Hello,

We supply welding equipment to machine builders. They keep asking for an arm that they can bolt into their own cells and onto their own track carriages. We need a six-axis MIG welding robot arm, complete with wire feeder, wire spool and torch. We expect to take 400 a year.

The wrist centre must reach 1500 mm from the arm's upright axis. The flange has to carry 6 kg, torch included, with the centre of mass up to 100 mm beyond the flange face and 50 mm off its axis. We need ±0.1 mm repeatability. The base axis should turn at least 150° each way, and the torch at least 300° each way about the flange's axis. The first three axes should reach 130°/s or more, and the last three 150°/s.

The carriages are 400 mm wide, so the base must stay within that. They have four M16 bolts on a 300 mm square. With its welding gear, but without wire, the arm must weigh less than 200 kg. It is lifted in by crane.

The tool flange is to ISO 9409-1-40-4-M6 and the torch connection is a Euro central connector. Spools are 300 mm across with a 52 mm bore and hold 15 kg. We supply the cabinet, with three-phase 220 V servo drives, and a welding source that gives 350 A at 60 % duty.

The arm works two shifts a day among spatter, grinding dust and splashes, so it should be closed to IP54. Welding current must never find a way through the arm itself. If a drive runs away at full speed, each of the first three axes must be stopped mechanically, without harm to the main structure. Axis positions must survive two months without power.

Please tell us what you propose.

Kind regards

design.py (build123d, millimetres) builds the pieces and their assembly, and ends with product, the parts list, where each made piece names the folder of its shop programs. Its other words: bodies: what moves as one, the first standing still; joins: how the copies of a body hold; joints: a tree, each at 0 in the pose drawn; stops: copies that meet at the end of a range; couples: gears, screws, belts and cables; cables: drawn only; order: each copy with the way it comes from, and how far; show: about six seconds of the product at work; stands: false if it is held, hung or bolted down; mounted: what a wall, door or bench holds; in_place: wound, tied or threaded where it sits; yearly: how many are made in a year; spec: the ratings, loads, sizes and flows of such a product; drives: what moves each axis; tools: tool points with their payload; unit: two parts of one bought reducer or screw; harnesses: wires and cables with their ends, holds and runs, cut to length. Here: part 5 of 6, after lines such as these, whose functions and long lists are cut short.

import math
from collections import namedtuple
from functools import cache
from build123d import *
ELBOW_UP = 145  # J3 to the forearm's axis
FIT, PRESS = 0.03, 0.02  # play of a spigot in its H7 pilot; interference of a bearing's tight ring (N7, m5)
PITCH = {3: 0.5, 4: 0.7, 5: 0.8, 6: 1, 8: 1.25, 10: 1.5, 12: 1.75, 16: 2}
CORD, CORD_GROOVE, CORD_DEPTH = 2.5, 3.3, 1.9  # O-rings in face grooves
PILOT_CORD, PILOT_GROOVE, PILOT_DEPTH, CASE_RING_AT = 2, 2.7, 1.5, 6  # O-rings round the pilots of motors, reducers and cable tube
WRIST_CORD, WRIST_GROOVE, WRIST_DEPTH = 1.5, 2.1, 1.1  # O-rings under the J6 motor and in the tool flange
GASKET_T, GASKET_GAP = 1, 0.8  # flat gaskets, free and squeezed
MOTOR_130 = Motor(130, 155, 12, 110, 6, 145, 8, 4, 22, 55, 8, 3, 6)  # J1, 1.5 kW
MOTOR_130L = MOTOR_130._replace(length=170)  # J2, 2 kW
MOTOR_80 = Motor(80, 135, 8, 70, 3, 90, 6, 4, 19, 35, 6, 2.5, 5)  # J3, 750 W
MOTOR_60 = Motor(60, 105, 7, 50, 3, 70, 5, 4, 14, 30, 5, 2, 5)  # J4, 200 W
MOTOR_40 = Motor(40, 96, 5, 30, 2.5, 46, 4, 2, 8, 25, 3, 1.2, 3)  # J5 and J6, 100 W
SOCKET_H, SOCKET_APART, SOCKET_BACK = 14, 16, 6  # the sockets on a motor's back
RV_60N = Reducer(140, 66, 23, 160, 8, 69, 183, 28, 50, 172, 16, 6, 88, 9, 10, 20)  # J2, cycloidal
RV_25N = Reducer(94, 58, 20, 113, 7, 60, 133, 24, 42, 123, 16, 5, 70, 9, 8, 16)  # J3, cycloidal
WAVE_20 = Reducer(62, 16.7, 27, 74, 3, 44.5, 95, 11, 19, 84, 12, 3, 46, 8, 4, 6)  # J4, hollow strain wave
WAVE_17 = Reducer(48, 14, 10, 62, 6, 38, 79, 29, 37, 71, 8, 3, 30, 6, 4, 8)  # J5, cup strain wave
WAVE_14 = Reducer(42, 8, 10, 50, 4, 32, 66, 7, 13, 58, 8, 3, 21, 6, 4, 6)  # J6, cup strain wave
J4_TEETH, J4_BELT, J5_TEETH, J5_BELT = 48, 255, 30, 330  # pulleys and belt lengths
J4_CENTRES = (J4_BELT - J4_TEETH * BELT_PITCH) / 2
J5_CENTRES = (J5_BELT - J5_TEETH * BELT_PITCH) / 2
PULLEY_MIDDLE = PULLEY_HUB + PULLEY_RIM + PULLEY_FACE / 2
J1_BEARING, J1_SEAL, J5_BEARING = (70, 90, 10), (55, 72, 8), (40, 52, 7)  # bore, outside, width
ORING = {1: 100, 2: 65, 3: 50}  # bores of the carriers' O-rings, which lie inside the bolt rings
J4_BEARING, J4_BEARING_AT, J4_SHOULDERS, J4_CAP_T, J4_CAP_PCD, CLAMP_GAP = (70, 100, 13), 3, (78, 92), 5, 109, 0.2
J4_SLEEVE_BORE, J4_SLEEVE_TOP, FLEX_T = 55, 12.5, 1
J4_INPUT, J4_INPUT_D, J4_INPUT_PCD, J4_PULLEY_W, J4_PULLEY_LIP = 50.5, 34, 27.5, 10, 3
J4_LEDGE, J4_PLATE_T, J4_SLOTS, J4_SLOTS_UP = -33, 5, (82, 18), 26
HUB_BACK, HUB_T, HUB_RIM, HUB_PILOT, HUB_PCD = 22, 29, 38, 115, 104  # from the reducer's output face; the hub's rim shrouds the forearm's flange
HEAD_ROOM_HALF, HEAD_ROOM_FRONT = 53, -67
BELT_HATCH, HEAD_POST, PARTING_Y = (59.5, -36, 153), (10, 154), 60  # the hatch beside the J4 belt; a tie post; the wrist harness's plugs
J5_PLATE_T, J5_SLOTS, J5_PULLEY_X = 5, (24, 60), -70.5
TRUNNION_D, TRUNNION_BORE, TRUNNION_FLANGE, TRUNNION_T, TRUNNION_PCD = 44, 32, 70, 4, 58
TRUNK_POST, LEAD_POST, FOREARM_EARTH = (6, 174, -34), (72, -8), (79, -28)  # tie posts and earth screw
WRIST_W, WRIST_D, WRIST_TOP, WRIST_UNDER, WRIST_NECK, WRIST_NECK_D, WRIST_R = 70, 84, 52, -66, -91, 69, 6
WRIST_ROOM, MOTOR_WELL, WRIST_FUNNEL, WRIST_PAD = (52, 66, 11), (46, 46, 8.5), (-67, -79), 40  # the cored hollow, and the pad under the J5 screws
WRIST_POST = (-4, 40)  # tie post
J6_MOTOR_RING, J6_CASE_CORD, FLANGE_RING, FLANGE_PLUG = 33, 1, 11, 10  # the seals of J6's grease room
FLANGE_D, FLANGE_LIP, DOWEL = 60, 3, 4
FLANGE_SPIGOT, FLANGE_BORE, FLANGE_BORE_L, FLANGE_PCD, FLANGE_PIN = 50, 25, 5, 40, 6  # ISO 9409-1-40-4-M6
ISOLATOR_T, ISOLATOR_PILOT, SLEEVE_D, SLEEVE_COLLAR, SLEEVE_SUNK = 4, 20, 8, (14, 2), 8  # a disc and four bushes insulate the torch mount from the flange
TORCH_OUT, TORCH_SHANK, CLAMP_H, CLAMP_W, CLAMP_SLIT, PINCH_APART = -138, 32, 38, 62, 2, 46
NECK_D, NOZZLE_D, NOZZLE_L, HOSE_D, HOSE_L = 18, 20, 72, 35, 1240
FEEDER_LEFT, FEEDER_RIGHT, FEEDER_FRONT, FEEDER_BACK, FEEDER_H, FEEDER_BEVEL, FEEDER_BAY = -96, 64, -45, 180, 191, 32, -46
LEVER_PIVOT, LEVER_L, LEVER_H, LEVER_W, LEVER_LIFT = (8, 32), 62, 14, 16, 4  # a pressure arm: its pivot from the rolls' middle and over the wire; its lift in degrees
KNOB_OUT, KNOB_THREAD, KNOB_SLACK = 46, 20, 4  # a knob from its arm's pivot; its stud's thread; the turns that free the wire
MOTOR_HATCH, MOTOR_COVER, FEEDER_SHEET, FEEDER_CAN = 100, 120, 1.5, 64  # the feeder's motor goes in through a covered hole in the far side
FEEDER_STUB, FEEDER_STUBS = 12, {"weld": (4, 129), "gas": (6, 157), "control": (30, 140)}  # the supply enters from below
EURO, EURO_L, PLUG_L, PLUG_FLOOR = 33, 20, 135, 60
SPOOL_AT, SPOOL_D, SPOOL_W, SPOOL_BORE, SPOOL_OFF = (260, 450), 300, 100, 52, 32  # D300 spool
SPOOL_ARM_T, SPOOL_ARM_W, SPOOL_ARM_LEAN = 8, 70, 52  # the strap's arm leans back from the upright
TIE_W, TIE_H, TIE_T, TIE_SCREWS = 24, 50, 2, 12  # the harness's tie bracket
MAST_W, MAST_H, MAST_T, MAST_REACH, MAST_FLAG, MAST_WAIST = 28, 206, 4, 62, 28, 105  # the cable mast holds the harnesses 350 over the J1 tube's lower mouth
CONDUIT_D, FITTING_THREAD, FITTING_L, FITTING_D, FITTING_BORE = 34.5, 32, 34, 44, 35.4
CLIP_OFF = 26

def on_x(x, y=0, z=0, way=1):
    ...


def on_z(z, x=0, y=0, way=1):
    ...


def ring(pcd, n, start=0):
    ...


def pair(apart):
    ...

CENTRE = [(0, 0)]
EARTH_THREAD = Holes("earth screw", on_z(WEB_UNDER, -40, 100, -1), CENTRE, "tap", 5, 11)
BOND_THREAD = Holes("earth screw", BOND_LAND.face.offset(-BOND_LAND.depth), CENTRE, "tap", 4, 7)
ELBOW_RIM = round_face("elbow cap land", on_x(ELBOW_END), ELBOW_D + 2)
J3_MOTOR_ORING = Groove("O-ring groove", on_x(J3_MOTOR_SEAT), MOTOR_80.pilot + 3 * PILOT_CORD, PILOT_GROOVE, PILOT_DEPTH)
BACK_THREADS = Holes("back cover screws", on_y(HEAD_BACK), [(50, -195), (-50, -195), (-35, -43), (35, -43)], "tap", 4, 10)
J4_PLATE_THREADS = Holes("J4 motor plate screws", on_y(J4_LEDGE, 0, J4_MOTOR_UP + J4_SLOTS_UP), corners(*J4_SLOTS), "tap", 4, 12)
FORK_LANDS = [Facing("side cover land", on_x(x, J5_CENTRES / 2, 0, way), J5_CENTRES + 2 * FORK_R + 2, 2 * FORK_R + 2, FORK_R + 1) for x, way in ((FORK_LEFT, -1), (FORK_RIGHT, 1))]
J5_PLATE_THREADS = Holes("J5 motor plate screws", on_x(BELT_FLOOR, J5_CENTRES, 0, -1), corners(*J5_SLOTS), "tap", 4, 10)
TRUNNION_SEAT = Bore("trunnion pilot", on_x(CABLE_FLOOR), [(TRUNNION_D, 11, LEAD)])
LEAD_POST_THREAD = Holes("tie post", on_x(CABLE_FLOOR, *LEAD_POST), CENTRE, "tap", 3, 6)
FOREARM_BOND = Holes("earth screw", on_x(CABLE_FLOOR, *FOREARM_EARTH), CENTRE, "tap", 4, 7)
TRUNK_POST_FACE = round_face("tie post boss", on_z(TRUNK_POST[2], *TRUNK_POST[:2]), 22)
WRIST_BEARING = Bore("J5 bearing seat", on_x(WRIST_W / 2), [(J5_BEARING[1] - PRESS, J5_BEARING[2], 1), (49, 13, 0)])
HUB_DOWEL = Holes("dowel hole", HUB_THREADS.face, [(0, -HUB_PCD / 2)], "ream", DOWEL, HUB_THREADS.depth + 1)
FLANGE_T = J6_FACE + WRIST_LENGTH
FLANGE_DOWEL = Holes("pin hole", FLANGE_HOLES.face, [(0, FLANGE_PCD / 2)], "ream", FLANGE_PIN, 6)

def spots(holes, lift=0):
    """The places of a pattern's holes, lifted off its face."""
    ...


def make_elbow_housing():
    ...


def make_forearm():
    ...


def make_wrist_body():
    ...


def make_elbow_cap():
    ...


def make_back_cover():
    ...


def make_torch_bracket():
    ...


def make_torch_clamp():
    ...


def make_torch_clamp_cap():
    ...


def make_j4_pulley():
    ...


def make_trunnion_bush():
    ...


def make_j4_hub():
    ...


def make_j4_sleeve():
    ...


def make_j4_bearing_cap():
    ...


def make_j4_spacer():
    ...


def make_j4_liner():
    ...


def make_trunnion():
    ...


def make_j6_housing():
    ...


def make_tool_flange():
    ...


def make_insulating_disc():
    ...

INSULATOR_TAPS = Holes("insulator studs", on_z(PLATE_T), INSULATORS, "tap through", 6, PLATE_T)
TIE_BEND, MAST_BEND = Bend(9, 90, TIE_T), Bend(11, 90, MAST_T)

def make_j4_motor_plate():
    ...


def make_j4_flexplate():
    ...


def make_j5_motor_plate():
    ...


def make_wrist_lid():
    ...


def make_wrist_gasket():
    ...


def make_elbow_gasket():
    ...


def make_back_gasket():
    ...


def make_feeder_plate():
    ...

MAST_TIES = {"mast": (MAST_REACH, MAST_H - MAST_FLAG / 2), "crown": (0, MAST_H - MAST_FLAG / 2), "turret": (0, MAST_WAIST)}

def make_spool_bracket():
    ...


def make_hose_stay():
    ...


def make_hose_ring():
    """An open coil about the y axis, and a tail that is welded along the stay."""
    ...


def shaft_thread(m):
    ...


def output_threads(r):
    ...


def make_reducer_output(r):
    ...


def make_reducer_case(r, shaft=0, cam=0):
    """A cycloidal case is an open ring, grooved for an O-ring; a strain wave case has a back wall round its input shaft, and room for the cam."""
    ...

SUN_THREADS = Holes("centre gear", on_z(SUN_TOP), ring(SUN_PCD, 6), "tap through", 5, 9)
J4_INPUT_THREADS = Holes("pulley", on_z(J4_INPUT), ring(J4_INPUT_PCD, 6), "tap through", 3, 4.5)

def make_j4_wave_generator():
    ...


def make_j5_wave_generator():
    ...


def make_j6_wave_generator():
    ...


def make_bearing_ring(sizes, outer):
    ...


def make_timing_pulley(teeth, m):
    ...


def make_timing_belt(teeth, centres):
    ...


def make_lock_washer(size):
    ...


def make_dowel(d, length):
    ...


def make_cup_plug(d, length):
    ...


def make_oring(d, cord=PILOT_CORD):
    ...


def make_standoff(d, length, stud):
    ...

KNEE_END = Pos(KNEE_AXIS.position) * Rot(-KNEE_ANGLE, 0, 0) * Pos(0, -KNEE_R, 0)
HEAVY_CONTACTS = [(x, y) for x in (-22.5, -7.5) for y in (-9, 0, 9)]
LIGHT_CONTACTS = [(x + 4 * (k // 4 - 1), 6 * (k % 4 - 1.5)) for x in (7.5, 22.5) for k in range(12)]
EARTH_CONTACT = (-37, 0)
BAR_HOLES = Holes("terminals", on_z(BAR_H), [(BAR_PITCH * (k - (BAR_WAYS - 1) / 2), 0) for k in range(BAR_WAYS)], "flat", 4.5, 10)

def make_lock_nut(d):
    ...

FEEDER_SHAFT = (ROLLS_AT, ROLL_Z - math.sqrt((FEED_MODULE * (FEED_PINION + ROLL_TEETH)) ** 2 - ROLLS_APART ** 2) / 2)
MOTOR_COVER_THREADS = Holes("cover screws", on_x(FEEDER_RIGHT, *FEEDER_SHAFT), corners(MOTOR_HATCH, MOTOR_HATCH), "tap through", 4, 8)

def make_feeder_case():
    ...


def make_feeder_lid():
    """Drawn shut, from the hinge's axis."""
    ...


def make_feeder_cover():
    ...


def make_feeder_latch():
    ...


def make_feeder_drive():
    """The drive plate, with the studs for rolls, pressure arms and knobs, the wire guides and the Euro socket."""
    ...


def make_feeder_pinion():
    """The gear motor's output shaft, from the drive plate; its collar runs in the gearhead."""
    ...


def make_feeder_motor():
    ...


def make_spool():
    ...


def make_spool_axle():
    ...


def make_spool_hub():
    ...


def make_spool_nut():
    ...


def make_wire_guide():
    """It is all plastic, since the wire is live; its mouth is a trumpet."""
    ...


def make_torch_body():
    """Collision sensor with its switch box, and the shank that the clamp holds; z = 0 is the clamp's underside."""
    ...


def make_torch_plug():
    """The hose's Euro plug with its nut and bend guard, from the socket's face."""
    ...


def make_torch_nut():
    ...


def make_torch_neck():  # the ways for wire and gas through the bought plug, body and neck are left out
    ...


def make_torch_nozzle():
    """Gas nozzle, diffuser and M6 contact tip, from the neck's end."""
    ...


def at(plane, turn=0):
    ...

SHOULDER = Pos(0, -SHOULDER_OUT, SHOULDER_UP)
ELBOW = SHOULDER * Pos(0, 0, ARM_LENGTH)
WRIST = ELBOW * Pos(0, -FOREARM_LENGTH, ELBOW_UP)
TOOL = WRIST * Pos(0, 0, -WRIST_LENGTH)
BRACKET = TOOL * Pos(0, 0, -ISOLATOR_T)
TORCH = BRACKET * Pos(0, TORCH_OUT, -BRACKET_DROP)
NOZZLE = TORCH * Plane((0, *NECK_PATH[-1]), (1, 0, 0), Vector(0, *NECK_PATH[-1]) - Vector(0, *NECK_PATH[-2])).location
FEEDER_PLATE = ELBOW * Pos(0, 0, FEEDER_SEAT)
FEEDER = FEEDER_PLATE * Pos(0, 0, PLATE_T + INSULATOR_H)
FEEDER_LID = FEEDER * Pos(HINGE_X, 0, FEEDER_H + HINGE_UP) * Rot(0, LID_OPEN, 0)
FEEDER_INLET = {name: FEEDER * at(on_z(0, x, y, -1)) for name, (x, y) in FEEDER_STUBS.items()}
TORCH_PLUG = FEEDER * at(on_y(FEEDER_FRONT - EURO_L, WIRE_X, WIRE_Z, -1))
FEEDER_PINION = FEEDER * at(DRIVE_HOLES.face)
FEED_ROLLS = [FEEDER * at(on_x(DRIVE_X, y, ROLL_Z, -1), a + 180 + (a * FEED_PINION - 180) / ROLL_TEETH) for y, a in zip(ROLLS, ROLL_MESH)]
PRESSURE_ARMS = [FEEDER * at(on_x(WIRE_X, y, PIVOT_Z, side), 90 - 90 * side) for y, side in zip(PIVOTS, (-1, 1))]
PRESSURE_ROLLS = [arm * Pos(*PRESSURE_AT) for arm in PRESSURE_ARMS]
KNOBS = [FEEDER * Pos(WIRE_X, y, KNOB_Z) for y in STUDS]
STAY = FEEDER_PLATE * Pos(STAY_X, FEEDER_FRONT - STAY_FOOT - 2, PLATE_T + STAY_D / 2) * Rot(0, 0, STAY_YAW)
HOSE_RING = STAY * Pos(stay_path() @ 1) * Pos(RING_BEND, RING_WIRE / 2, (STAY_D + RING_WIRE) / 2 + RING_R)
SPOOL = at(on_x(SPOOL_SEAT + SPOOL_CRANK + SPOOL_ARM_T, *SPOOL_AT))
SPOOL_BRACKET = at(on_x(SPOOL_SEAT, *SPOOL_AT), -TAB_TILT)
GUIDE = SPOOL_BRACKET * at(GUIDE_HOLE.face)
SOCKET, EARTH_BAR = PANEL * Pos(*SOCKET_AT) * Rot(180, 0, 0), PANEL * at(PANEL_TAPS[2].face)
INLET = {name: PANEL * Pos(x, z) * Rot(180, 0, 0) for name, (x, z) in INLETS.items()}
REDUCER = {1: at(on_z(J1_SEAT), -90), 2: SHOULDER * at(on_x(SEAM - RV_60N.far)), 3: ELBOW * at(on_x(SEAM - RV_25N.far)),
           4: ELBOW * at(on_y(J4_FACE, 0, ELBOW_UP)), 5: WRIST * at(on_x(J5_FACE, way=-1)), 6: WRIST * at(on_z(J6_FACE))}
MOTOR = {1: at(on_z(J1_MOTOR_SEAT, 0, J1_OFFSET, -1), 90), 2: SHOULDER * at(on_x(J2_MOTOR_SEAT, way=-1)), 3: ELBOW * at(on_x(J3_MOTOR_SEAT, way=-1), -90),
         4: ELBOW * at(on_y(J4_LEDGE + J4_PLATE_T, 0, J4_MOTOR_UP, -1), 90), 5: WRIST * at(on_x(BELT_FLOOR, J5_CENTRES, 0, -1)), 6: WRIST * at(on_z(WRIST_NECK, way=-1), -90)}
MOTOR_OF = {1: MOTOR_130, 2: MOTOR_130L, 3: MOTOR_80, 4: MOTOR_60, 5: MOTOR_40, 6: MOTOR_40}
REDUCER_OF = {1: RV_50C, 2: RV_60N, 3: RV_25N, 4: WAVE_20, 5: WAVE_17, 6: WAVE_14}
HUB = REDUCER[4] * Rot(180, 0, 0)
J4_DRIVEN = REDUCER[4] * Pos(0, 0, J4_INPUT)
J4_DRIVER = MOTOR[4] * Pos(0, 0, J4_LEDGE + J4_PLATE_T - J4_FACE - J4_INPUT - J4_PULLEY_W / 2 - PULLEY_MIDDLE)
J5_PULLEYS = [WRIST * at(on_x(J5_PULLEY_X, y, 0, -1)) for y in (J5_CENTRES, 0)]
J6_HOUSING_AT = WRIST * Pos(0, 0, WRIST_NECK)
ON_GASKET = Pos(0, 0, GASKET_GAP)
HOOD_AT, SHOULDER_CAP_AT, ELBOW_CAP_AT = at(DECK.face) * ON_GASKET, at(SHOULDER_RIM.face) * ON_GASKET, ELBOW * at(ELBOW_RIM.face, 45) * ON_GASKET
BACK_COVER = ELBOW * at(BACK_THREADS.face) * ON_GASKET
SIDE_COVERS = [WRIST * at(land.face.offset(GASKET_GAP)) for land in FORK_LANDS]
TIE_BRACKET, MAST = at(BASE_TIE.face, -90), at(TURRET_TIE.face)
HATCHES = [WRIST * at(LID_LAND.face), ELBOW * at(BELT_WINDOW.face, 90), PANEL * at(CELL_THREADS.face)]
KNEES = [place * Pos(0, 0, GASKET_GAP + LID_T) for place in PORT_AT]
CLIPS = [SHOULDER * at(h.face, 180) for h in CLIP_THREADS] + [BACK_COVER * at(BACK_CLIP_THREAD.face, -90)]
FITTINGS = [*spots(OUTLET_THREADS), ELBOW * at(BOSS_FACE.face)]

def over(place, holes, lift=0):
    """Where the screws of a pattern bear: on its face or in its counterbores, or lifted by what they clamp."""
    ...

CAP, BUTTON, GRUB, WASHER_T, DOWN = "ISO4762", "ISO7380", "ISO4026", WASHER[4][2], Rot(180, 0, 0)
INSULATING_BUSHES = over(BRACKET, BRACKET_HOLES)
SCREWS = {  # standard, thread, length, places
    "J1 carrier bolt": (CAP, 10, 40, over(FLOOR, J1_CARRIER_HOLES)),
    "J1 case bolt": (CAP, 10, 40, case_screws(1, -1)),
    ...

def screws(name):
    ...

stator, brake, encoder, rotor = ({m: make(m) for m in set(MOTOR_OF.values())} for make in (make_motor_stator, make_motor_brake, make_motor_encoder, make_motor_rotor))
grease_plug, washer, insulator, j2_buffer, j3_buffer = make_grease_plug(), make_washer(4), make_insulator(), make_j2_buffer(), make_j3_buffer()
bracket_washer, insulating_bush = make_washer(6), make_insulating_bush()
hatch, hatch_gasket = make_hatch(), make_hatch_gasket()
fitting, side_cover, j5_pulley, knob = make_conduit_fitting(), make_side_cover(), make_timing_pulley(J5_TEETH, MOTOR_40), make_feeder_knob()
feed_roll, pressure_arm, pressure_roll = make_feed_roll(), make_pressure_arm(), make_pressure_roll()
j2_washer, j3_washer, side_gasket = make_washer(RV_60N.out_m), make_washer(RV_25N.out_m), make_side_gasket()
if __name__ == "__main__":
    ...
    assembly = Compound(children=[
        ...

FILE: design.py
        MOTOR[6] * brake[MOTOR_40],  # J6 brake-1
        MOTOR[6] * encoder[MOTOR_40],  # J6 encoder-1
        MOTOR[6] * rotor[MOTOR_40],  # J6 motor rotor-1
        ELBOW * make_elbow_housing(),  # Elbow housing-1
        ELBOW * at(ELBOW_RIM.face, 45) * make_elbow_gasket(),  # Elbow gasket-1
        ELBOW * at(BACK_THREADS.face) * make_back_gasket(),  # Back gasket-1
        ELBOW_CAP_AT * make_elbow_cap(),  # Elbow cap-1
        BACK_COVER * make_back_cover(),  # Back cover-1
        REDUCER[4] * make_reducer_case(WAVE_20, 26, 50),  # J4 reducer case-1
        REDUCER[4] * make_reducer_output(WAVE_20),  # J4 reducer output-1
        REDUCER[4] * make_j4_wave_generator(),  # J4 wave generator-1

        J4_DRIVEN * make_j4_pulley(),  # J4 pulley-1
        J4_DRIVER * make_timing_pulley(J4_TEETH, MOTOR_60),  # J4 motor pulley-1
        J4_DRIVEN * Pos(0, 0, J4_PULLEY_W / 2) * Rot(0, 0, 90) * make_timing_belt(J4_TEETH, J4_CENTRES),  # J4 belt-1
        MOTOR[4] * Rot(0, 0, -90) * make_j4_motor_plate(),  # J4 motor plate-1
        *[place * washer for place in over(ELBOW, J4_PLATE_THREADS, J4_PLATE_T)],  # J4 plate washer
        HUB * make_j4_hub(),  # J4 hub-1
        HUB * Pos(0, 0, J4_BEARING_AT) * make_bearing_ring(J4_BEARING, True),  # J4 bearing outer ring-1
        HUB * Pos(0, 0, J4_BEARING_AT) * make_bearing_ring(J4_BEARING, False),  # J4 bearing inner ring-1
        HUB * make_j4_sleeve(),  # J4 sleeve-1
        HUB * make_j4_bearing_cap(),  # J4 bearing cap-1
        HUB * make_j4_spacer(),  # J4 spacer-1
        HUB * Pos(0, 0, HUB_T) * make_j4_flexplate(),  # J4 flexplate-1
        over(HUB, HUB_DOWEL, -6)[0] * make_dowel(DOWEL, 12),  # Dowel-1
        ELBOW * at(on_x(HEAD_ROOM_HALF, *HEAD_POST, -1)) * make_standoff(4, 60, 8),  # Head tie post-1
        HUB * Pos(0, 0, HUB_T + FLEX_T) * make_j4_liner(),  # J4 liner-1
        WRIST * make_forearm(),  # Forearm-1
        *[place * side_cover for place in SIDE_COVERS],  # Side cover
        *[WRIST * at(land.face) * side_gasket for land in FORK_LANDS],  # Side gasket
        *[place * hatch_gasket for place in HATCHES],  # Hatch gasket
        *[place * ON_GASKET * hatch for place in HATCHES],  # Hatch
        WRIST * at(TRUNK_POST_FACE.face) * make_standoff(4, 45, 6),  # Trunk tie post-1
        WRIST * at(LEAD_POST_THREAD.face) * make_standoff(3, 18, 5),  # Lead tie post-1
        WRIST * at(on_x(-WRIST_ROOM[0] / 2, *WRIST_POST)) * make_standoff(3, 35, 6),  # Wrist tie post-1
        WRIST * at(FOREARM_BOND.face) * make_lock_washer(FOREARM_BOND.d),  # Forearm earth lock washer-1
        REDUCER[5] * make_reducer_case(WAVE_17, 12, 42),  # J5 reducer case-1
        REDUCER[5] * make_reducer_output(WAVE_17),  # J5 reducer output-1
        REDUCER[5] * make_j5_wave_generator(),  # J5 wave generator-1
        *[place * j5_pulley for place in J5_PULLEYS],  # J5 pulley
        J5_PULLEYS[1] * Pos(0, 0, PULLEY_MIDDLE) * make_timing_belt(J5_TEETH, J5_CENTRES),  # J5 belt-1
        MOTOR[5] * make_j5_motor_plate(),  # J5 motor plate-1
        *[place * washer for place in over(WRIST, J5_PLATE_THREADS, J5_PLATE_T)],  # J5 plate washer
        WRIST * at(TRUNNION_SEAT.face) * make_trunnion(),  # Trunnion-1
        WRIST * at(TRUNNION_SEAT.face.offset(TRUNNION_T)) * make_trunnion_bush(),  # Trunnion bush-1
        WRIST * at(WRIST_BEARING.face) * DOWN * make_bearing_ring(J5_BEARING, True),  # J5 bearing outer ring-1
        WRIST * at(WRIST_BEARING.face) * DOWN * make_bearing_ring(J5_BEARING, False),  # J5 bearing inner ring-1
        WRIST * make_wrist_body(),  # Wrist body-1
        WRIST * Pos(0, 0, WRIST_TOP) * make_wrist_gasket(),  # Wrist gasket-1
        WRIST * Pos(0, 0, WRIST_TOP + GASKET_GAP) * make_wrist_lid(),  # Wrist lid-1
        J6_HOUSING_AT * make_j6_housing(),  # J6 housing-1
        J6_HOUSING_AT * Pos(0, 0, -WRIST_DEPTH / 2) * make_oring(J6_MOTOR_RING, WRIST_CORD),  # J6 motor O-ring-1
        REDUCER[6] * Pos(0, 0, WAVE_14.far + 0.375 * J6_CASE_CORD) * make_oring(WAVE_14.body, J6_CASE_CORD),  # J6 case O-ring-1
        REDUCER[6] * make_reducer_case(WAVE_14, 16, 35),  # J6 reducer case-1
        REDUCER[6] * make_reducer_output(WAVE_14),  # J6 reducer output-1
        REDUCER[6] * Rot(0, 0, 90) * make_j6_wave_generator(),  # J6 wave generator-1
        TOOL * make_tool_flange(),  # Tool flange-1
        TOOL * Pos(0, 0, FLANGE_T - WRIST_DEPTH / 2) * make_oring(FLANGE_RING, WRIST_CORD),  # J6 O-ring-1
        TOOL * Pos(0, 0, FLANGE_BORE_L + 5) * DOWN * make_cup_plug(FLANGE_PLUG + 0.1, 4),  # Flange plug-1
        over(TOOL, FLANGE_DOWEL, -FLANGE_DOWEL.depth)[0] * make_dowel(FLANGE_PIN + PRESS / 2, 16),  # Flange pin-1
        TOOL * make_insulating_disc(),  # Insulating disc-1
        *[place * insulating_bush for place in INSULATING_BUSHES],  # Insulating bush
        *[place * Pos(0, 0, SLEEVE_COLLAR[1]) * bracket_washer for place in INSULATING_BUSHES],  # Bracket washer
        BRACKET * make_torch_bracket(),  # Torch bracket-1
        TORCH * make_torch_clamp(),  # Torch clamp-1
        TORCH * make_torch_clamp_cap(),  # Torch clamp cap-1
        TORCH * make_torch_body(),  # Torch body-1
        TORCH * make_torch_nut(),  # Torch nut-1
        TORCH * make_torch_neck(),  # Torch neck-1
        NOZZLE * make_torch_nozzle(),  # Torch nozzle-1
        TORCH_PLUG * make_torch_plug(),  # Torch plug-1
        FEEDER_PLATE * make_feeder_plate(),  # Feeder plate-1
        STAY * make_hose_stay(),  # Hose stay-1
        HOSE_RING * make_hose_ring(),  # Hose ring-1
        *[place * insulator for place in over(FEEDER_PLATE, INSULATOR_TAPS)],  # Insulator
        FEEDER * make_feeder_case(),  # Feeder case-1
        FEEDER * make_feeder_drive(),  # Feeder drive-1
        FEEDER * at(on_x(FEEDER_BAY + 3, *FEEDER_SHAFT)) * make_feeder_motor(),  # Feeder motor-1
        FEEDER * at(MOTOR_COVER_THREADS.face) * make_feeder_cover(),  # Feeder cover-1
        FEEDER_PINION * make_feeder_pinion(),  # Feeder pinion-1
        *[place * feed_roll for place in FEED_ROLLS],  # Feed roll
        *[place * pressure_arm for place in PRESSURE_ARMS],  # Pressure arm
        *[place * pressure_roll for place in PRESSURE_ROLLS],  # Pressure roll
        *[place * knob for place in KNOBS],  # Pressure knob
        FEEDER_LID * make_feeder_lid(),  # Feeder lid-1
        FEEDER_LID * make_feeder_latch(),  # Feeder latch-1
        SPOOL_BRACKET * make_spool_bracket(),  # Spool bracket-1
        SPOOL * make_spool_axle(),  # Spool axle-1
        SPOOL * make_spool_hub(),  # Spool hub-1
        SPOOL * Pos(0, 0, SPOOL_OFF) * make_spool(),  # Spool-1
        SPOOL * Pos(0, 0, SPOOL_OFF + SPOOL_W) * make_spool_nut(),  # Spool nut-1
        GUIDE * make_wire_guide(),  # Wire guide-1
        GUIDE * Pos(0, 0, -SPOOL_ARM_T - 4) * make_lock_nut(16),  # Wire guide nut-1
        *screws("J1 carrier bolt"),  # J1 carrier bolt
        *screws("J1 case bolt"),  # J1 case bolt
        *screws("J1 motor screw"),  # J1 motor screw
        *screws("J1 stop screw"),  # J1 stop screw
        *screws("Centre gear screw"),  # Centre gear screw
        *screws("Pinion screw"),  # Pinion screw
        *screws("Cable tube screw"),  # Cable tube screw
        *screws("Base tie screw"),  # Base tie screw
        *screws("Turret tie screw"),  # Turret tie screw
        *screws("Earth screw"),  # Earth screw
        *screws("Bottom cover screw"),  # Bottom cover screw
        *screws("Connector plate screw"),  # Connector plate screw
        *screws("Socket screw"),  # Socket screw
        *screws("Board screw"),  # Board screw
        *screws("Cell hatch screw"),  # Cell hatch screw
        *screws("Hood screw"),  # Hood screw
        *screws("J2 case bolt"),  # J2 case bolt
        *screws("J2 stop screw"),  # J2 stop screw
        *screws("J2 motor screw"),  # J2 motor screw
        *screws("J2 draw bolt"),  # J2 draw bolt
        *screws("J2 carrier bolt"),  # J2 carrier bolt
        *screws("Shoulder cap screw"),  # Shoulder cap screw
        *screws("Port screw"),  # Port screw
        *screws("Arm earth screw"),  # Arm earth screw
        *screws("Clip screw"),  # Clip screw
        *screws("J3 case bolt"),  # J3 case bolt
        *screws("J3 stop screw"),  # J3 stop screw
        *screws("J3 motor screw"),  # J3 motor screw
        *screws("J3 draw bolt"),  # J3 draw bolt
        *screws("J3 carrier bolt"),  # J3 carrier bolt
        *screws("Elbow cap screw"),  # Elbow cap screw
        *screws("J4 case screw"),  # J4 case screw
        *screws("J4 pulley screw"),  # J4 pulley screw
        *screws("J4 motor screw"),  # J4 motor screw
        *screws("J4 plate screw"),  # J4 plate screw
        *screws("Pulley set screw"),  # Pulley set screw
        *screws("J4 cap screw"),  # J4 cap screw
        *screws("J4 hub screw"),  # J4 hub screw
        *screws("J4 output screw"),  # J4 output screw
        *screws("Liner screw"),  # Liner screw
        *screws("Back cover screw"),  # Back cover screw
        *screws("Forearm screw"),  # Forearm screw
        *screws("J5 case screw"),  # J5 case screw
        *screws("J5 output screw"),  # J5 output screw
        *screws("J5 motor screw"),  # J5 motor screw
        *screws("J5 plate screw"),  # J5 plate screw
        *screws("Trunnion screw"),  # Trunnion screw
        *screws("Belt cover screw"),  # Belt cover screw
        *screws("Cable cover screw"),  # Cable cover screw
        *screws("Hatch screw"),  # Hatch screw
        *screws("Wrist lid screw"),  # Wrist lid screw
        *screws("J6 motor screw"),  # J6 motor screw
        *screws("J6 end screw"),  # J6 end screw
        *screws("J6 case screw"),  # J6 case screw
        *screws("Flange screw"),  # Flange screw
        *screws("Bracket screw"),  # Bracket screw
        *screws("Clamp screw"),  # Clamp screw
        *screws("Pinch screw"),  # Pinch screw
        *screws("Feeder plate screw"),  # Feeder plate screw
        *screws("Feeder screw"),  # Feeder screw
        *screws("Feeder drive screw"),  # Feeder drive screw
        *screws("Feeder cover screw"),  # Feeder cover screw
        *screws("Latch screw"),  # Latch screw
        *screws("Spool bracket screw"),  # Spool bracket screw
        *screws("Axle bolt"),  # Axle bolt
        *screws("Earth bar screw"),  # Earth bar screw
        *screws("Forearm earth screw"),  # Forearm earth screw
        *screws("Belt hatch screw"),  # Belt hatch screw
    ])

# ---------------------------------------------------------------- Product
COUNT = {"Board standoff": 4, "Port gasket": 2, "Port cover": 2, "Conduit elbow": 2, "Conduit nut": 2,
         "P-clip": 3, "J2 buffer": 2, "J3 buffer": 2, "J4 plate washer": 4, "J5 plate washer": 4, "Side cover": 2,
         "Side gasket": 2, "J2 carrier washer": RV_60N.out_n, "J3 carrier washer": RV_25N.out_n, "Insulator": 4, "Pressure knob": 2,
         "Insulating bush": 4, "Bracket washer": 4, "Feed roll": 2, "Pressure arm": 2, "Pressure roll": 2,
         **{name: len(entry[-1]) for name, entry in SCREWS.items()}}
WHITE, BLACK = "#e4e7e0 paint", "black paint"
UP, BELOW, LEFT, RIGHT, FRONT, BEHIND = (0, 0, 1), (0, 0, -1), (-1, 0, 0), (1, 0, 0), (0, -1, 0), (0, 1, 0)


def copies(*names):
    """All copies of each piece; a name that ends in a number is that copy alone."""
    return [c for n in names for c in ([n] if n.rpartition("-")[2].isdigit() else [f"{n}-{k + 1}" for k in range(COUNT.get(n, 1))])]


def point(place, x=0, y=0, z=0):
    return [round(v, 3) for v in (place * Pos(x, y, z)).position]


def way(place, x=0, y=0, z=0):
    return [round(v, 4) for v in (place * Pos(x, y, z)).position - place.position]


def made(folder, material, finish):
    return {"folder": folder, "material": material, "finish": finish}


def bought(name, material, finish, grams, *threads, **more):
    return {"bought": name, "material": material, "finish": finish, "grams": grams, **({"threads": list(threads)} if threads else {}), **more}


def tapped(h):
    return [{"male": False, "d": h.d, "pitch": PITCH[h.d], "from": point(p), "to": point(p, z=-h.depth)} for p in spots(h)]


def thread(male, d, pitch, start, end):
    return {"male": male, "d": d, "pitch": pitch, "from": [0, 0, start], "to": [0, 0, end]}


def put(side, travel, *names):
    return {"put": [n for n in names if n[0] == "@"] + copies(*[n for n in names if n[0] != "@"]), "from": list(side), "travel": travel}


def drive_in(name):
    *_, length, places = SCREWS[name]
    return put(way(places[0], z=1), length + 5, name)


def first(*names):
    return {"put": copies(*names)}


def cycloidal(n):
    return [first(f"J{n} reducer case", f"J{n} reducer output", f"J{n} lip seal", INPUT[n]), put(way(REDUCER[n], z=1), 40, f"J{n} case O-ring")]


def motor_case(n):
    return f"J{n} motor stator", f"J{n} brake", f"J{n} encoder"


def hinge(name, on, moves, place, axis, **more):
    return {"name": name, "type": "hinge", "on": on, "moves": moves, "at": point(place), "axis": list(axis), **more}


def roll_joints(k):
    """One pair of the feeder's rolls: the knob presses the arm's roll on the feed roll, and is slackened to thread the wire."""
    feed, arm, roll, knob = (f"{name} {k}" for name in ("feed roll", "pressure arm", "pressure roll", "pressure knob"))
    return [hinge(feed, "elbow", feed, FEED_ROLLS[k - 1], LEFT),
            hinge(arm, "elbow", arm, PRESSURE_ARMS[k - 1], way(PRESSURE_ARMS[k - 1], z=1), range=(0, LEVER_LIFT), after={knob: 360 * KNOB_SLACK}),
            hinge(roll, arm, roll, PRESSURE_ROLLS[k - 1], LEFT),
            hinge(knob, "elbow", knob, KNOBS[k - 1], UP, type="screw", pitch=PITCH[6], range=(0, 360 * KNOB_THREAD / PITCH[6]), comes_out=True)]


SERVO = {MOTOR_130: ("1.5 kW, 4.8 N m, 8 A, to 4500 rpm", 7600), MOTOR_130L: ("2 kW, 6.4 N m, 9 A, to 4500 rpm", 8800), MOTOR_80: ("750 W, 2.4 N m, 4.2 A, to 6000 rpm", 3000),
         MOTOR_60: ("200 W, 0.64 N m, 1.6 A, to 6000 rpm", 1250), MOTOR_40: ("100 W, 0.32 N m, 1.1 A, to 6000 rpm", 640)}
GEARING = {1: ("cycloidal reducer, size 50C, through bore 57, 32.54 to 1, 490 N m", 5600, 7900, 1100), 2: ("cycloidal reducer, size 60N, 121 to 1, 600 N m", 3100, 5800, 330),
           3: ("cycloidal reducer, size 25N, 121 to 1, 245 N m", 1450, 2350, 210), 4: ("strain wave reducer, size 20, through bore 21, 160 to 1, 40 N m", 938, 276, 120),
           5: ("strain wave reducer, cup unit 17 with input shaft, 100 to 1, 24 N m", 480, 160, 110), 6: ("strain wave reducer, cup unit 14, 80 to 1, 7.8 N m", 240, 75, 45)}
# Rated and peak torque at each joint: the lesser of the reducer's own and of motor x ratio x efficiency (0.8 cycloidal, 0.7 strain wave, 0.95 a stage before it)
TORQUE = {1: (410, 1200), 2: (600, 1500), 3: (230, 612), 4: (40, 92), 5: (21, 54), 6: (7.8, 23)}
INPUT = {1: "J1 sun gear", 2: "J2 input gear", 3: "J3 input gear", 4: "J4 wave generator", 5: "J5 wave generator", 6: "J6 wave generator"}


def drive_pieces(n):
    m, r = MOTOR_OF[n], REDUCER_OF[n]
    (rating, grams), (reducer, case_g, output_g, input_g) = SERVO[m], GEARING[n]
    servo = f"AC servo motor, {m.frame} frame, 220 V, {rating}, with 24 V brake, shaft seal and 17-bit multi-turn encoder"
    pieces = {
        f"J{n} motor stator": bought(servo, "aluminium", BLACK, round(0.56 * grams)),
        f"J{n} brake": bought(servo, "steel", "dark grey paint", round(0.18 * grams)),
        f"J{n} encoder": bought(servo, "PA6-GF30", "black plastic", round(0.04 * grams)),
        f"J{n} motor rotor": bought(servo, "steel", "bright steel", round(0.22 * grams), *tapped(shaft_thread(m))),
        f"J{n} reducer case": bought(reducer, "alloy steel", "blackened steel", case_g),
        f"J{n} reducer output": bought(reducer, "alloy steel", "bright steel", output_g, *tapped(output_threads(r))),
        INPUT[n]: bought(reducer, "alloy steel", "bright steel", input_g, *{1: tapped(SUN_THREADS), 4: tapped(J4_INPUT_THREADS)}.get(n, []))}
    if n in ORING:
        motor_seal = J3_MOTOR_ORING.pcd - PILOT_CORD if n == 3 else m.pilot
        pieces |= {f"J{n} lip seal": bought(reducer, "rubber NBR", "black rubber", 40), f"J{n} O-ring": {"bought": f"ORING {ORING[n]}x{CORD}"},
                   f"J{n} case O-ring": {"bought": f"ORING {r.body - 2 * PILOT_DEPTH:g}x{PILOT_CORD}"}, f"J{n} motor O-ring": {"bought": f"ORING {motor_seal}x{PILOT_CORD}"}}
    return pieces


FEEDER_UNIT, TORCH_UNIT = "robot wire feeder, four rolls, 24 V 80 W, with gas valve and friction-hinged lid", "robot MIG torch, 350 A, air-cooled, with collision sensor"
# Of the 80 W that the feeder's motor draws, 0.6 reaches its pinion: the rolls push the wire with 140 N, at up to 20 m a minute
FEED_MOTOR = "DC gear motor for wire feeders, 24 V 80 W, 370 rpm, 1.2 N m, with pinion of 18 teeth, module 1"
WIRE_FEED = {"joint": "wire feed", "by": ["Feeder motor-1", "Feeder pinion-1"], "rated": 1.2, "peak": 2.4, "speed": 2230}
SPOOL_HUB, BEARING_J1, BEARING_J5 = "spool hub with friction brake, for D300", "ball bearing 6814 C3, 70 x 90 x 10", "ball bearing 6808-2RS, 40 x 52 x 7"
BEARING_J4 = "crossed roller bearing 70 x 100 x 13, sealed, 27.7 kN static"

# ---------------------------------------------------------------- Wiring
# The drives, brake relays and stop circuit stand in the cabinet, which is left out; its stop button drops the drives and all brakes.
# Rail                         Source                      Load                        Way
# 3 x 220 V, 9 A (23 peak)     servo drives 1 and 2        J1 and J2 motors            Motor socket (40 A contacts), AWG16, Mega-Fit (23 A)
# 3 x 220 V, 4.2 A (11 peak)   servo drive 3               J3 motor                    Motor socket (10 A contacts), AWG18, Mini-Fit HCS (13 A)
# 3 x 220 V, 1.6 A (3 peak)    servo drives 4 to 6         J4, J5 and J6 motors        Motor socket, AWG22 and 24, Micro-Fit (5 A)
# 24 V, 3 A                    one brake relay an axis     six holding brakes          Motor socket, AWG24
# 5 V, 0.6 A, with RS-485      the drives' encoder ports   six encoders                Encoder socket, Encoder link, board, screened pairs
# 3.6 V, 0.4 mA                cell on the encoder board   the encoders' turn counters the same screened pairs
# 24 V, 20 mA                  the cabinet's stop circuit  collision switch (opens)    Stop socket, Welding supply, feeder, torch hose
# 34 V, 350 A at 60 % duty     welding source              torch                       Weld socket, Welding supply, feeder, torch hose
# 24 V, 4 A                    welding source              feeder motor, gas valve     Control socket, Welding supply
# Shielding gas                cylinder and regulator      torch nozzle                Gas inlet, Welding supply, feeder's valve, torch hose
# Earth                        the cabinet's earth bar     plate, base, lower arm,     the Motor socket's leading earth contact, then the Earth bar,
#                                                          forearm, and every motor    which lies on bare metal; one wire in each terminal
# The peaks are what the joints' peak torques draw. Each encoder cable's screen runs from the encoder's frame to the board's earthed screws and on to the cabinet.
PHASES = {1: (16, 8), 2: (16, 9), 3: (18, 4.2), 4: (22, 1.6), 5: (24, 1.1), 6: (24, 1.1)}  # AWG and amps
BRAKE_AMPS = {1: 0.8, 2: 0.8, 3: 0.5, 4: 0.3, 5: 0.25, 6: 0.25}
HEAVY_AXES, WRIST_AXES = (1, 2), (5, 6)  # with a brake plug of their own; behind the plugs in the elbow
TRUNK_NETS = ["+5V", "+5V", *[f"SD{n}{pole}" for n in MOTOR for pole in "+-"], "GND", "GND", "PE"]
CORE_COLOURS, CORE_AMPS = ("red", "black", "orange", "brown", "blue", "violet", "grey"), (0.1, 0.1, 0.001, 0.001, 0.02, 0.02, 0)
CONTROL_CORES = [("FEED+", 18, "red", 3.3), ("FEED-", 18, "black", 3.3), ("VALVE+", 24, "orange", 0.3), ("VALVE-", 24, "brown", 0.3)]
EARTH_WIRE = "AWG18 PTFE flex 600 V green-yellow"
ARM_BUNDLE, WELD_BUNDLE = 18, 19
PARTING = {"motor5": ("Micro-Fit 2x4", 8, 6), "motor6": ("Micro-Fit 2x3", -7, 6), "encoder5": ("Nano-Fit 2x4", 8, -5), "encoder6": ("Nano-Fit 2x4", -7, -5)}


def encoder_nets(n):
    """Three pairs, and the screen's drain wire."""
    return ["+5V", "GND", "VBAT", "GND", f"SD{n}+", f"SD{n}-", "PE"]


def motor_wires(n, sources):
    """Three phases, earth and the brake's pair."""
    (awg, amps), brake = PHASES[n], BRAKE_AMPS[n]
    cores = [(f"U{n}", awg, "red", amps), (f"V{n}", awg, "white", amps), (f"W{n}", awg, "black", amps), ("PE", min(awg, 18), "green-yellow", 0),
             (f"BK{n}+", 24, "yellow", brake), (f"BK{n}-", 24, "blue", brake)]
    pins = [f"brake{n}.{k - 4}" if k > 4 and n in HEAVY_AXES else f"motor{n}.{k}" for k in range(1, 7)]
    return [[name, source, pin, f"AWG{size} PTFE flex 600 V {colour}", load] for source, pin, (name, size, colour, load) in zip(sources, pins, cores)]


def base_pins(n):
    """The Motor socket has the 18 phases first, then the brakes."""
    return [*[f"cabinet.{3 * n - k}" for k in (2, 1, 0)], f"bar.{n}", f"cabinet.{17 + 2 * n}", f"cabinet.{18 + 2 * n}"]


def encoder_cable(n, start, end):
    return {"kind": "3x2x0.14 screened robot cable, with drain wire", "d": 4, "from": start, "to": end,
            "cores": [[name, str(k), str(k), colour, amps] for k, (name, colour, amps) in enumerate(zip(encoder_nets(n), CORE_COLOURS, CORE_AMPS), 1)]}


def weld_wires(start, end, wire, ropes=1):
    """Fine-stranded wires in parallel bear the twist that one thick cable would not; at each end one ferrule gathers them, in six bunches."""
    return [["WELD+", f"{start}.{k}", f"{end}.{k}", f"{wire} flex black", 45 // ropes] for _ in range(ropes) for k in range(1, 7)]


def crash_wires(start, first_pin, end, last_pin):
    return [[f"CRASH{k + 1}", f"{start}.{first_pin + k}", f"{end}.{last_pin + k}", f"AWG24 PTFE flex {colour}", 0.02] for k, colour in enumerate(("blue", "violet"))]


def terminals(copy, by, place, places):
    return {"on": copy, "by": by, "at": point(place), "out": way(place, z=1), "pins": {str(k): point(place, x, y) for k, (x, y) in enumerate(places, 1)}}


def hose_end(copy, place):
    return terminals(copy, "mould", place, ring(16, 6, 30) + pair(22))


def motor_plug(n, kind, side, **more):
    return {"on": f"J{n} encoder-1", "by": kind, "at": point(MOTOR[n], -SOCKET_BACK, side * SOCKET_APART / 2, -MOTOR_OF[n].length - SOCKET_H / 2),
            "out": way(MOTOR[n], x=1), "row": way(MOTOR[n], y=1), **more}


def motor_plugs(n):
    if n in HEAVY_AXES:
        power = {f"motor{n}": motor_plug(n, "Mega-Fit 2x2", 1.5), f"brake{n}": motor_plug(n, "Micro-Fit 2", 0)}
    else:
        power = {f"motor{n}": motor_plug(n, "Mini-Fit 2x3", 1, amps=13) if n == 3 else motor_plug(n, "Micro-Fit 2x3", 1)}
    return power | {f"encoder{n}": motor_plug(n, "Nano-Fit 2x4", -1.5 if n in HEAVY_AXES else -1)}


def parting_plug(name, out, mate):
    """One half of a plug pair behind the J4 pulley; each is small enough to pass the J4 liner."""
    kind, x, z = PARTING[name]
    return {"by": kind, "at": point(ELBOW, x, PARTING_Y, ELBOW_UP + z), "out": out, "row": RIGHT, "mates": mate, "body": "elbow", "keyed": "axis number on a sleeve"}


def motor_fork(n, off):
    """The breakout in front of a motor's plugs."""
    return {"at": point(MOTOR[n], off, 0, -MOTOR_OF[n].length - SOCKET_H / 2), "along": way(MOTOR[n], x=1)}


def bracket_tie(side, bundle):
    return {"tie": "Tie bracket-1", "at": point(TIE_BRACKET, 0, TIE_BEND.y + 1.5 * TIE_T + side * (TIE_T + bundle) / 2, TIE_H - 12), "along": way(TIE_BRACKET, x=1)}


def mast_ties(side, bundle):
    """The bundle rises from the J1 tube to the flag's end, turns over, and comes down the upright."""
    y = MAST_BEND.y + 1.5 * MAST_T + side * (MAST_T + bundle) / 2
    return {name: {"tie": "Cable mast-1", "at": point(MAST, x, y, z), "along": UP if x else BELOW} for name, (x, z) in MAST_TIES.items()}


def elbow_grip(k):
    socket = KNEES[k] * KNEE_END
    return {"by": f"Conduit elbow-{k + 1}", "at": point(socket, z=15), "along": way(socket, z=1), "after": "Port screw-1"}


def fitting_grip(copy, k):
    return {"by": copy, "at": point(FITTINGS[k], z=FITTING_L - 11), "along": LEFT}


def taped(*via):
    return {"via": list(via), "cover": "tape"}


def sleeved(*via):
    return {"via": list(via), "cover": "braid"}


def service_loop(side, breakout):
    """An S on the base's floor lets the connector plate come 200 out, with all its leads on."""
    return sleeved("base", 330, *[[side * x, y, 30] for x, y in ((38, 120), (66, 88), (76, 52), (102, 36), (128, 60), (110, 112))], breakout)


def mast_runs(*way_up):
    """J1 twists the first run; the two harnesses' braids are greased, and slide on each other."""
    y = way_up[-1][1]
    return [sleeved("base", 455, *way_up, "mast"), ["mast", 110, [-20, y, 444], "crown", 88, "turret"]]


def conduit(bore, *via):
    return {"via": list(via), "cover": f"conduit {bore}"}


J6_CABLE = encoder_cable(6, "encoder6 in", "jacket") | {"kind": "3x2x0.14 screened robot cable, with drain wire, data pair screened again", "d": 4.5}
J5_TURN = [(60, 25, -28), (60, -15, -32), (60, -34, 2), (60, -10, 32), (60, 22, 20), (58, 20, -6), (44, 2, -8), (26, -8, 4), (10, -24, 32)]
HARNESSES = [
    {"name": "Arm", "after": "Feeder screw-1",
     "ends": {"cabinet": terminals("Motor socket-1", "ferrule", SOCKET * at(on_z(-12, way=-1)), HEAVY_CONTACTS + LIGHT_CONTACTS),
              "bar": terminals("Earth bar-1", "ferrule", EARTH_BAR * at(BAR_HOLES.face), BAR_HOLES.spots[:0:-1]),
              "earth": {"on": "Earth screw-1", "by": "ring M5", "at": point(at(EARTH_THREAD.face)), "out": FRONT, "row": BELOW},
              "arm earth": {"on": "Arm earth screw-1", "by": "ring M4", "at": point(SHOULDER * at(BOND_THREAD.face)), "out": BEHIND, "row": LEFT},
              **{f"board{n}": {"board": "Encoder board-1", "ref": f"J{n}", "keyed": "axis number on a sleeve"} for n in MOTOR},
              **{name: end for n in MOTOR if n not in WRIST_AXES for name, end in motor_plugs(n).items()},
              **{name: parting_plug(name, BEHIND, f"Wrist.{name} in") for name in PARTING}},
     "holds": {"fan": {"at": [22, 168, 52], "along": [0.8, 0.5, 0.3]}, "loom": {"at": [-76, 152, 42], "along": [0.7, 0.7, 0.1]},
               "base": bracket_tie(-1, ARM_BUNDLE), **mast_ties(-1, ARM_BUNDLE),
               "column": {"at": [-25, -72, 250], "along": [0.9, -0.4, 0]}, "fork1": motor_fork(1, 55), "fork2": motor_fork(2, 55),
               "outlet": fitting_grip("Conduit fitting-1", 0), "low": elbow_grip(0), "high": elbow_grip(1), "inlet": fitting_grip("Conduit fitting-2", 2),
               "waist": {"at": point(SHOULDER, -192, 0, 320), "along": UP}, "head": {"at": point(ELBOW, -62, 0, ELBOW_UP), "along": RIGHT}},

     "runs": [*[[f"board{n}", length, "fan"] for n, length in zip(MOTOR, (72, 75, 80, 85, 95, 105))], taped("fan", 107, "loom"),
              taped("cabinet", 101, "loom"), ["bar", 105, "loom"], service_loop(-1, "loom"), ["base", 70, "earth"],
              *mast_runs([-10, 35, 26], [-4, -11, 75], [0, -12, 200]),
              taped("turret", 117, [-52, -35, 268], "column"),
              sleeved("column", 265, [35, -58, 258], [52, -14, 305], [38, 5, 362], "fork1"),
              sleeved("column", 285, [5, -95, 262], [22, -120, 310], [35, -113, 370], [80, -114, 408], [114, -121, 419], "fork2"),
              *[[f"fork{n}", length, f"{plug}{n}"] for n in HEAVY_AXES for plug, length in (("motor", 50), ("brake", 55), ("encoder", 56))],
              ["turret", 175, [-66, -20, 268], "outlet"],
              conduit(26, "outlet", 560, [-275, -50, 235], [-350, -150, 270], [-335, -210, 400], "low"),
              sleeved("low", 255, point(SHOULDER, -195, 0, 160), "waist", 240, point(SHOULDER, -188, 0, 460), "high"), ["waist", 190, point(SHOULDER, -178, 30, 450), "arm earth"],
              conduit(26, "high", 420, [-312, -190, 1085], [-255, -190, 1180], "inlet"),
              taped("inlet", 56, "head"),
              *[sleeved("head", 255, point(ELBOW, 0, y, 129), point(ELBOW, 39, y, 108), point(ELBOW, 36, y, 72), point(ELBOW, 58, y, 50), point(ELBOW, 79, y, 34), plug)
                for plug, y in (("motor3", 8), ("encoder3", -8))],
              *[taped("head", 155, point(ELBOW, -25, 25, 134), point(ELBOW, x, 62, 128), point(ELBOW, x, 83, 112), plug) for plug, x in (("motor4", -8), ("encoder4", 8))],
              *[["head", 165, point(ELBOW, -38, 25, 160), point(ELBOW, -38, 70, 168), point(ELBOW, x / 2 - 20, 94, 156 + z / 2), name] for name, (_, x, z) in PARTING.items()]],
     "wires": [*[wire for n in MOTOR for wire in motor_wires(n, base_pins(n))], ["PE", "bar.7", "motor5.7", EARTH_WIRE, 0],
               ["PE", "bar.8", "arm earth.1", "AWG16 PTFE flex 600 V green-yellow", 0], ["PE", "bar.9", "earth.1", "2.5 mm2 green-yellow"]],
     "cables": [encoder_cable(n, f"board{n}", f"encoder{n}") for n in MOTOR]},
    # J6's leads cross J5 in one loose turn under the side cover, and are tied off with the wrist straight, so that they twist alike both ways.
    # Its encoder cable loses only its outer jacket there: the data pair stays twisted, in a screen and a sheath of its own, up to the plug.
    {"name": "Wrist", "after": "Feeder screw-1",
     "ends": {**{f"{name} in": parting_plug(name, FRONT, f"Arm.{name}") for name in PARTING}, **motor_plugs(5), **motor_plugs(6),
              "earth": {"on": "Forearm earth screw-1", "by": "ring M4", "at": point(WRIST * at(FOREARM_BOND.face)), "out": BEHIND, "row": RIGHT},
              "jacket": {"by": "strip", "at": point(WRIST, 59, 98, -2), "along": FRONT, "body": "forearm"}},
     "holds": {"head": {"tie": "Head tie post-1", "at": point(ELBOW, 0, HEAD_POST[0], ELBOW_UP), "along": FRONT},
               "trunk": {"tie": "Trunk tie post-1", "at": point(WRIST, TRUNK_POST[0] + 8, TRUNK_POST[1] + 4, 0), "along": [0.5, -0.87, 0]},
               "lead": {"tie": "Lead tie post-1", "at": point(WRIST, 59, LEAD_POST[0], LEAD_POST[1] + 6), "along": FRONT},
               "wrist": {"tie": "Wrist tie post-1", "at": point(WRIST, 0, WRIST_POST[0], WRIST_POST[1] + 6), "along": BEHIND}},
     "runs": [*[[f"{name} in", 44 if name == "motor6" else 45, "head"] for name in PARTING],
              sleeved("head", 525, point(ELBOW, 0, -45, ELBOW_UP), point(ELBOW, 0, -125, ELBOW_UP), point(WRIST, -8, 260, 0), "trunk"),
              ["trunk", 70, "motor5"], ["trunk", 68, "encoder5"], ["trunk", 110, point(WRIST, 44, 138, -14), "earth"],
              sleeved("trunk", 100, point(WRIST, 44, 142, 0), "jacket", 26, "lead", 360, *[point(WRIST, *p) for p in J5_TURN], "wrist"),
              *[{"via": ["wrist", 70, point(WRIST, x, 22, 28), name], "cover": "twisted"} for name, x in (("motor6", 7), ("encoder6", -7))]],
     "wires": [*[wire for n in WRIST_AXES for wire in motor_wires(n, [f"motor{n} in.{k}" for k in range(1, 7)])], ["PE", "motor5 in.7", "earth.1", EARTH_WIRE, 0],
               *[[name, f"jacket.{k}", f"encoder6.{k}", f"AWG26 PTFE flex {colour}", amps] for name, k, _, colour, amps in J6_CABLE["cores"][:4]]],
     "cables": [encoder_cable(5, "encoder5 in", "encoder5"), J6_CABLE,
                {"kind": "1x2x0.14 screened robot cable, twisted pair with drain wire, sheath for 600 V", "d": 2.2, "from": "jacket", "to": "encoder6", "cores": J6_CABLE["cores"][4:]}]},
    {"name": "Earth link", "after": "Board screw-1",
     "ends": {"cabinet": terminals("Motor socket-1", "ferrule", SOCKET * at(on_z(-12, *EARTH_CONTACT, -1)), CENTRE),
              "bar": terminals("Earth bar-1", "ferrule", over(EARTH_BAR, BAR_HOLES)[0], CENTRE)},
     "runs": [["cabinet", 50, "bar"]],
     "wires": [["PE", "cabinet.1", "bar.1", "2.5 mm2 green-yellow"]]},
    {"name": "Encoder link", "after": "Board screw-1",
     "ends": {"cabinet": terminals("Encoder socket-1", "solder", INLET["encoder"] * at(on_z(-14, way=-1)), ring(14, 11) + ring(7, 5) + CENTRE),
              "trunk": {"board": "Encoder board-1", "ref": "J7"}},
     "runs": [["cabinet", 215, [-58, 205, 96], [0, 182, 76], [56, 200, 88], "trunk"]],
     "cables": [{"kind": "8x2x0.14 screened cable, with drain wire", "d": 7, "from": "cabinet", "to": "trunk",
                 "cores": [[name, str(k), str(k), {"+5V": "red", "GND": "black", "PE": "grey"}.get(name, "blue" if k % 2 else "violet"), {"+5V": 0.3, "GND": 0.3, "PE": 0}.get(name, 0.02)]
                           for k, name in enumerate(TRUNK_NETS, 1)]}]},
    {"name": "Welding supply", "after": "Clip screw-1",  # it gives off 17 W a metre at the rated duty; two thin PTFE hoses carry the gas and bear the twist, and its ties are heat-stabilised
     "ends": {"weld": terminals("Weld socket-1", "screw", INLET["weld"] * at(on_z(-14, way=-1)), ring(16, 6)),
              "gas": {"on": "Gas inlet-1", "by": "fitting", "at": point(INLET["gas"], z=-14), "out": FRONT},
              "control": {"on": "Control socket-1", "by": "solder", "at": point(INLET["control"], z=-14), "out": FRONT, "row": RIGHT, "pitch": 2.5},
              "stop": {"on": "Stop socket-1", "by": "solder", "at": point(INLET["stop"], z=-14), "out": FRONT, "row": RIGHT, "pitch": 3},
              "block": terminals("Feeder case-1", "screw", FEEDER_INLET["weld"] * Pos(0, 0, FEEDER_STUB), ring(16, 6)),
              "valve": {"on": "Feeder case-1", "by": "fitting", "at": point(FEEDER_INLET["gas"], z=FEEDER_STUB), "out": BELOW},
              "feeder": {"on": "Feeder case-1", "by": "lead", "at": point(FEEDER_INLET["control"], z=FEEDER_STUB), "out": BELOW}},
     "holds": {"base": bracket_tie(1, WELD_BUNDLE), **mast_ties(1, WELD_BUNDLE), "outlet": fitting_grip("Weld conduit fitting-1", 1),
               "split": {"at": [76, 152, 34], "along": [-0.6, 0.8, 0]},
               **{f"clip{k}": {"by": f"P-clip-{k}", "at": point(clip, -CLIP_OFF, 0, CONDUIT_D / 2 + 3), "along": way(clip, y=1)} for k, clip in enumerate(CLIPS, 1)}},
     "runs": [["weld", 115, "split"], ["gas", 105, "split"], taped("control", 100, "split"), {"via": ["stop", 250, [-75, 200, 90], [-10, 190, 34], "split"], "cover": "twisted"},
              service_loop(1, "split"), *mast_runs([10, 45, 26], [4, 10, 75], [0, 10, 200]), ["turret", 180, [-66, 19, 266], "outlet"],
              conduit(26, "outlet", 650, [-290, 15, 245], [-345, -55, 300], [-300, -130, 430], [-250, -162, 560], "clip1", 171, "clip2", 650,
                      [-250, -155, 950], [-310, -145, 1085], [-245, -130, 1182], [-110, -75, 1180], "clip3"),
              ["clip3", 106, "block"], ["clip3", 115, "valve"], ["clip3", 125, "feeder"]],
     "wires": [*weld_wires("weld", "block", "AWG6 PTFE"), *crash_wires("stop", 1, "feeder", 5),
               *[[name, f"control.{k}", f"feeder.{k}", f"AWG{awg} PTFE flex {colour}", amps] for k, (name, awg, colour, amps) in enumerate(CONTROL_CORES, 1)]],
     "cables": [{"kind": "black PTFE hose 4x2.5", "d": 4, "from": "gas", "to": "valve"}] * 2},
    {"name": "Feeder motor leads", "after": "Feeder drive screw-1",
     "ends": {"inlet": terminals("Feeder case-1", "screw", FEEDER * Pos(*FEEDER_STUBS["control"], 2), pair(8)),
              "motor": {"on": "Feeder motor-1", "by": "lead", "at": point(FEEDER, FEEDER_STUBS["control"][0], FEEDER_SHAFT[0] + FEEDER_CAN / 2, FEEDER_SHAFT[1]), "out": BEHIND}},
     "runs": [["inlet", 105, "motor"]],
     "wires": [[name, f"inlet.{k}", f"motor.{k}", f"AWG{awg} PTFE flex {colour}", amps] for k, (name, awg, colour, amps) in enumerate(CONTROL_CORES[:2], 1)]},
    # The torch hose is a smooth, limp sleeve round thirty fine ropes of copper (99 mm2), the gas hose, the wire's conduit and the collision switch's pair;
    # its slack leans to the lower arm's side, clear of the wrist
    {"name": "Torch hose",
     "ends": {"euro": hose_end("Torch plug-1", TORCH_PLUG * Pos(0, 0, PLUG_FLOOR)), "torch": hose_end("Torch nut-1", TORCH * Pos(0, 0, CLAMP_H + 26)),
              "switch": {"on": "Torch body-1", "by": "lead", "at": point(TORCH, -39, 0, -3.5), "out": UP}},
     "holds": {"cuff": {"at": point(TORCH, z=CLAMP_H + 38), "along": BELOW}},
     "runs": [{"via": ["euro", HOSE_L, [-66, -395, 1373], point(HOSE_RING), [-40, -760, 1310], [-155, -930, 1210], [-325, -1130, 1170], [-325, -1320, 1110],
                       [-185, -1290, 1080], [-60, -1100, 1040], "cuff"], "cover": "sleeve"},
              {"via": ["cuff", 12, "torch"], "cover": "sleeve"},
              {"via": ["cuff", 110, point(TORCH, -36, 0, 56), "switch"], "cover": "sleeve"}],
     "wires": [*weld_wires("euro", "torch", "AWG12 silicone", 5), *crash_wires("euro", 7, "switch", 1)],
     "cables": [{"kind": "black PTFE hose", "d": 8, "from": "euro", "to": "torch"}, {"kind": "black PTFE hose, the wire's liner", "d": 10, "from": "euro", "to": "torch"}]},
]
SHOW = [
    {"move": {"J1": -85, "J2": -10, "J3": -10, "J5": -20}, "seconds": 1},
    {"move": {"J1": -33, "J2": 16, "J3": 13, "J4": 48, "J5": -14, "J6": -67}, "seconds": 1},
    {"move": {"J1": -17, "J2": 1, "J3": 25, "J4": 41, "J5": -31, "J6": -35, "wire feed": 60, "spool": 5}, "seconds": 0.8, "steady": True},
    {"move": {"J1": 2, "J2": -3, "J3": 25, "J4": 25, "J5": -40, "J6": 4, "wire feed": 120, "spool": 10}, "seconds": 0.8, "steady": True},
    {"move": {"J1": 19, "J2": 2, "J3": 17, "J4": 9, "J5": -41, "J6": 37, "wire feed": 180, "spool": 15}, "seconds": 0.8, "steady": True},
    {"move": {"J1": 85, "J2": -10, "J3": -10, "J4": 0, "J5": -20, "J6": 0}, "seconds": 1},
    {"move": {"J1": 0, "J2": 0, "J3": 0, "J5": 0}, "seconds": 1},
]
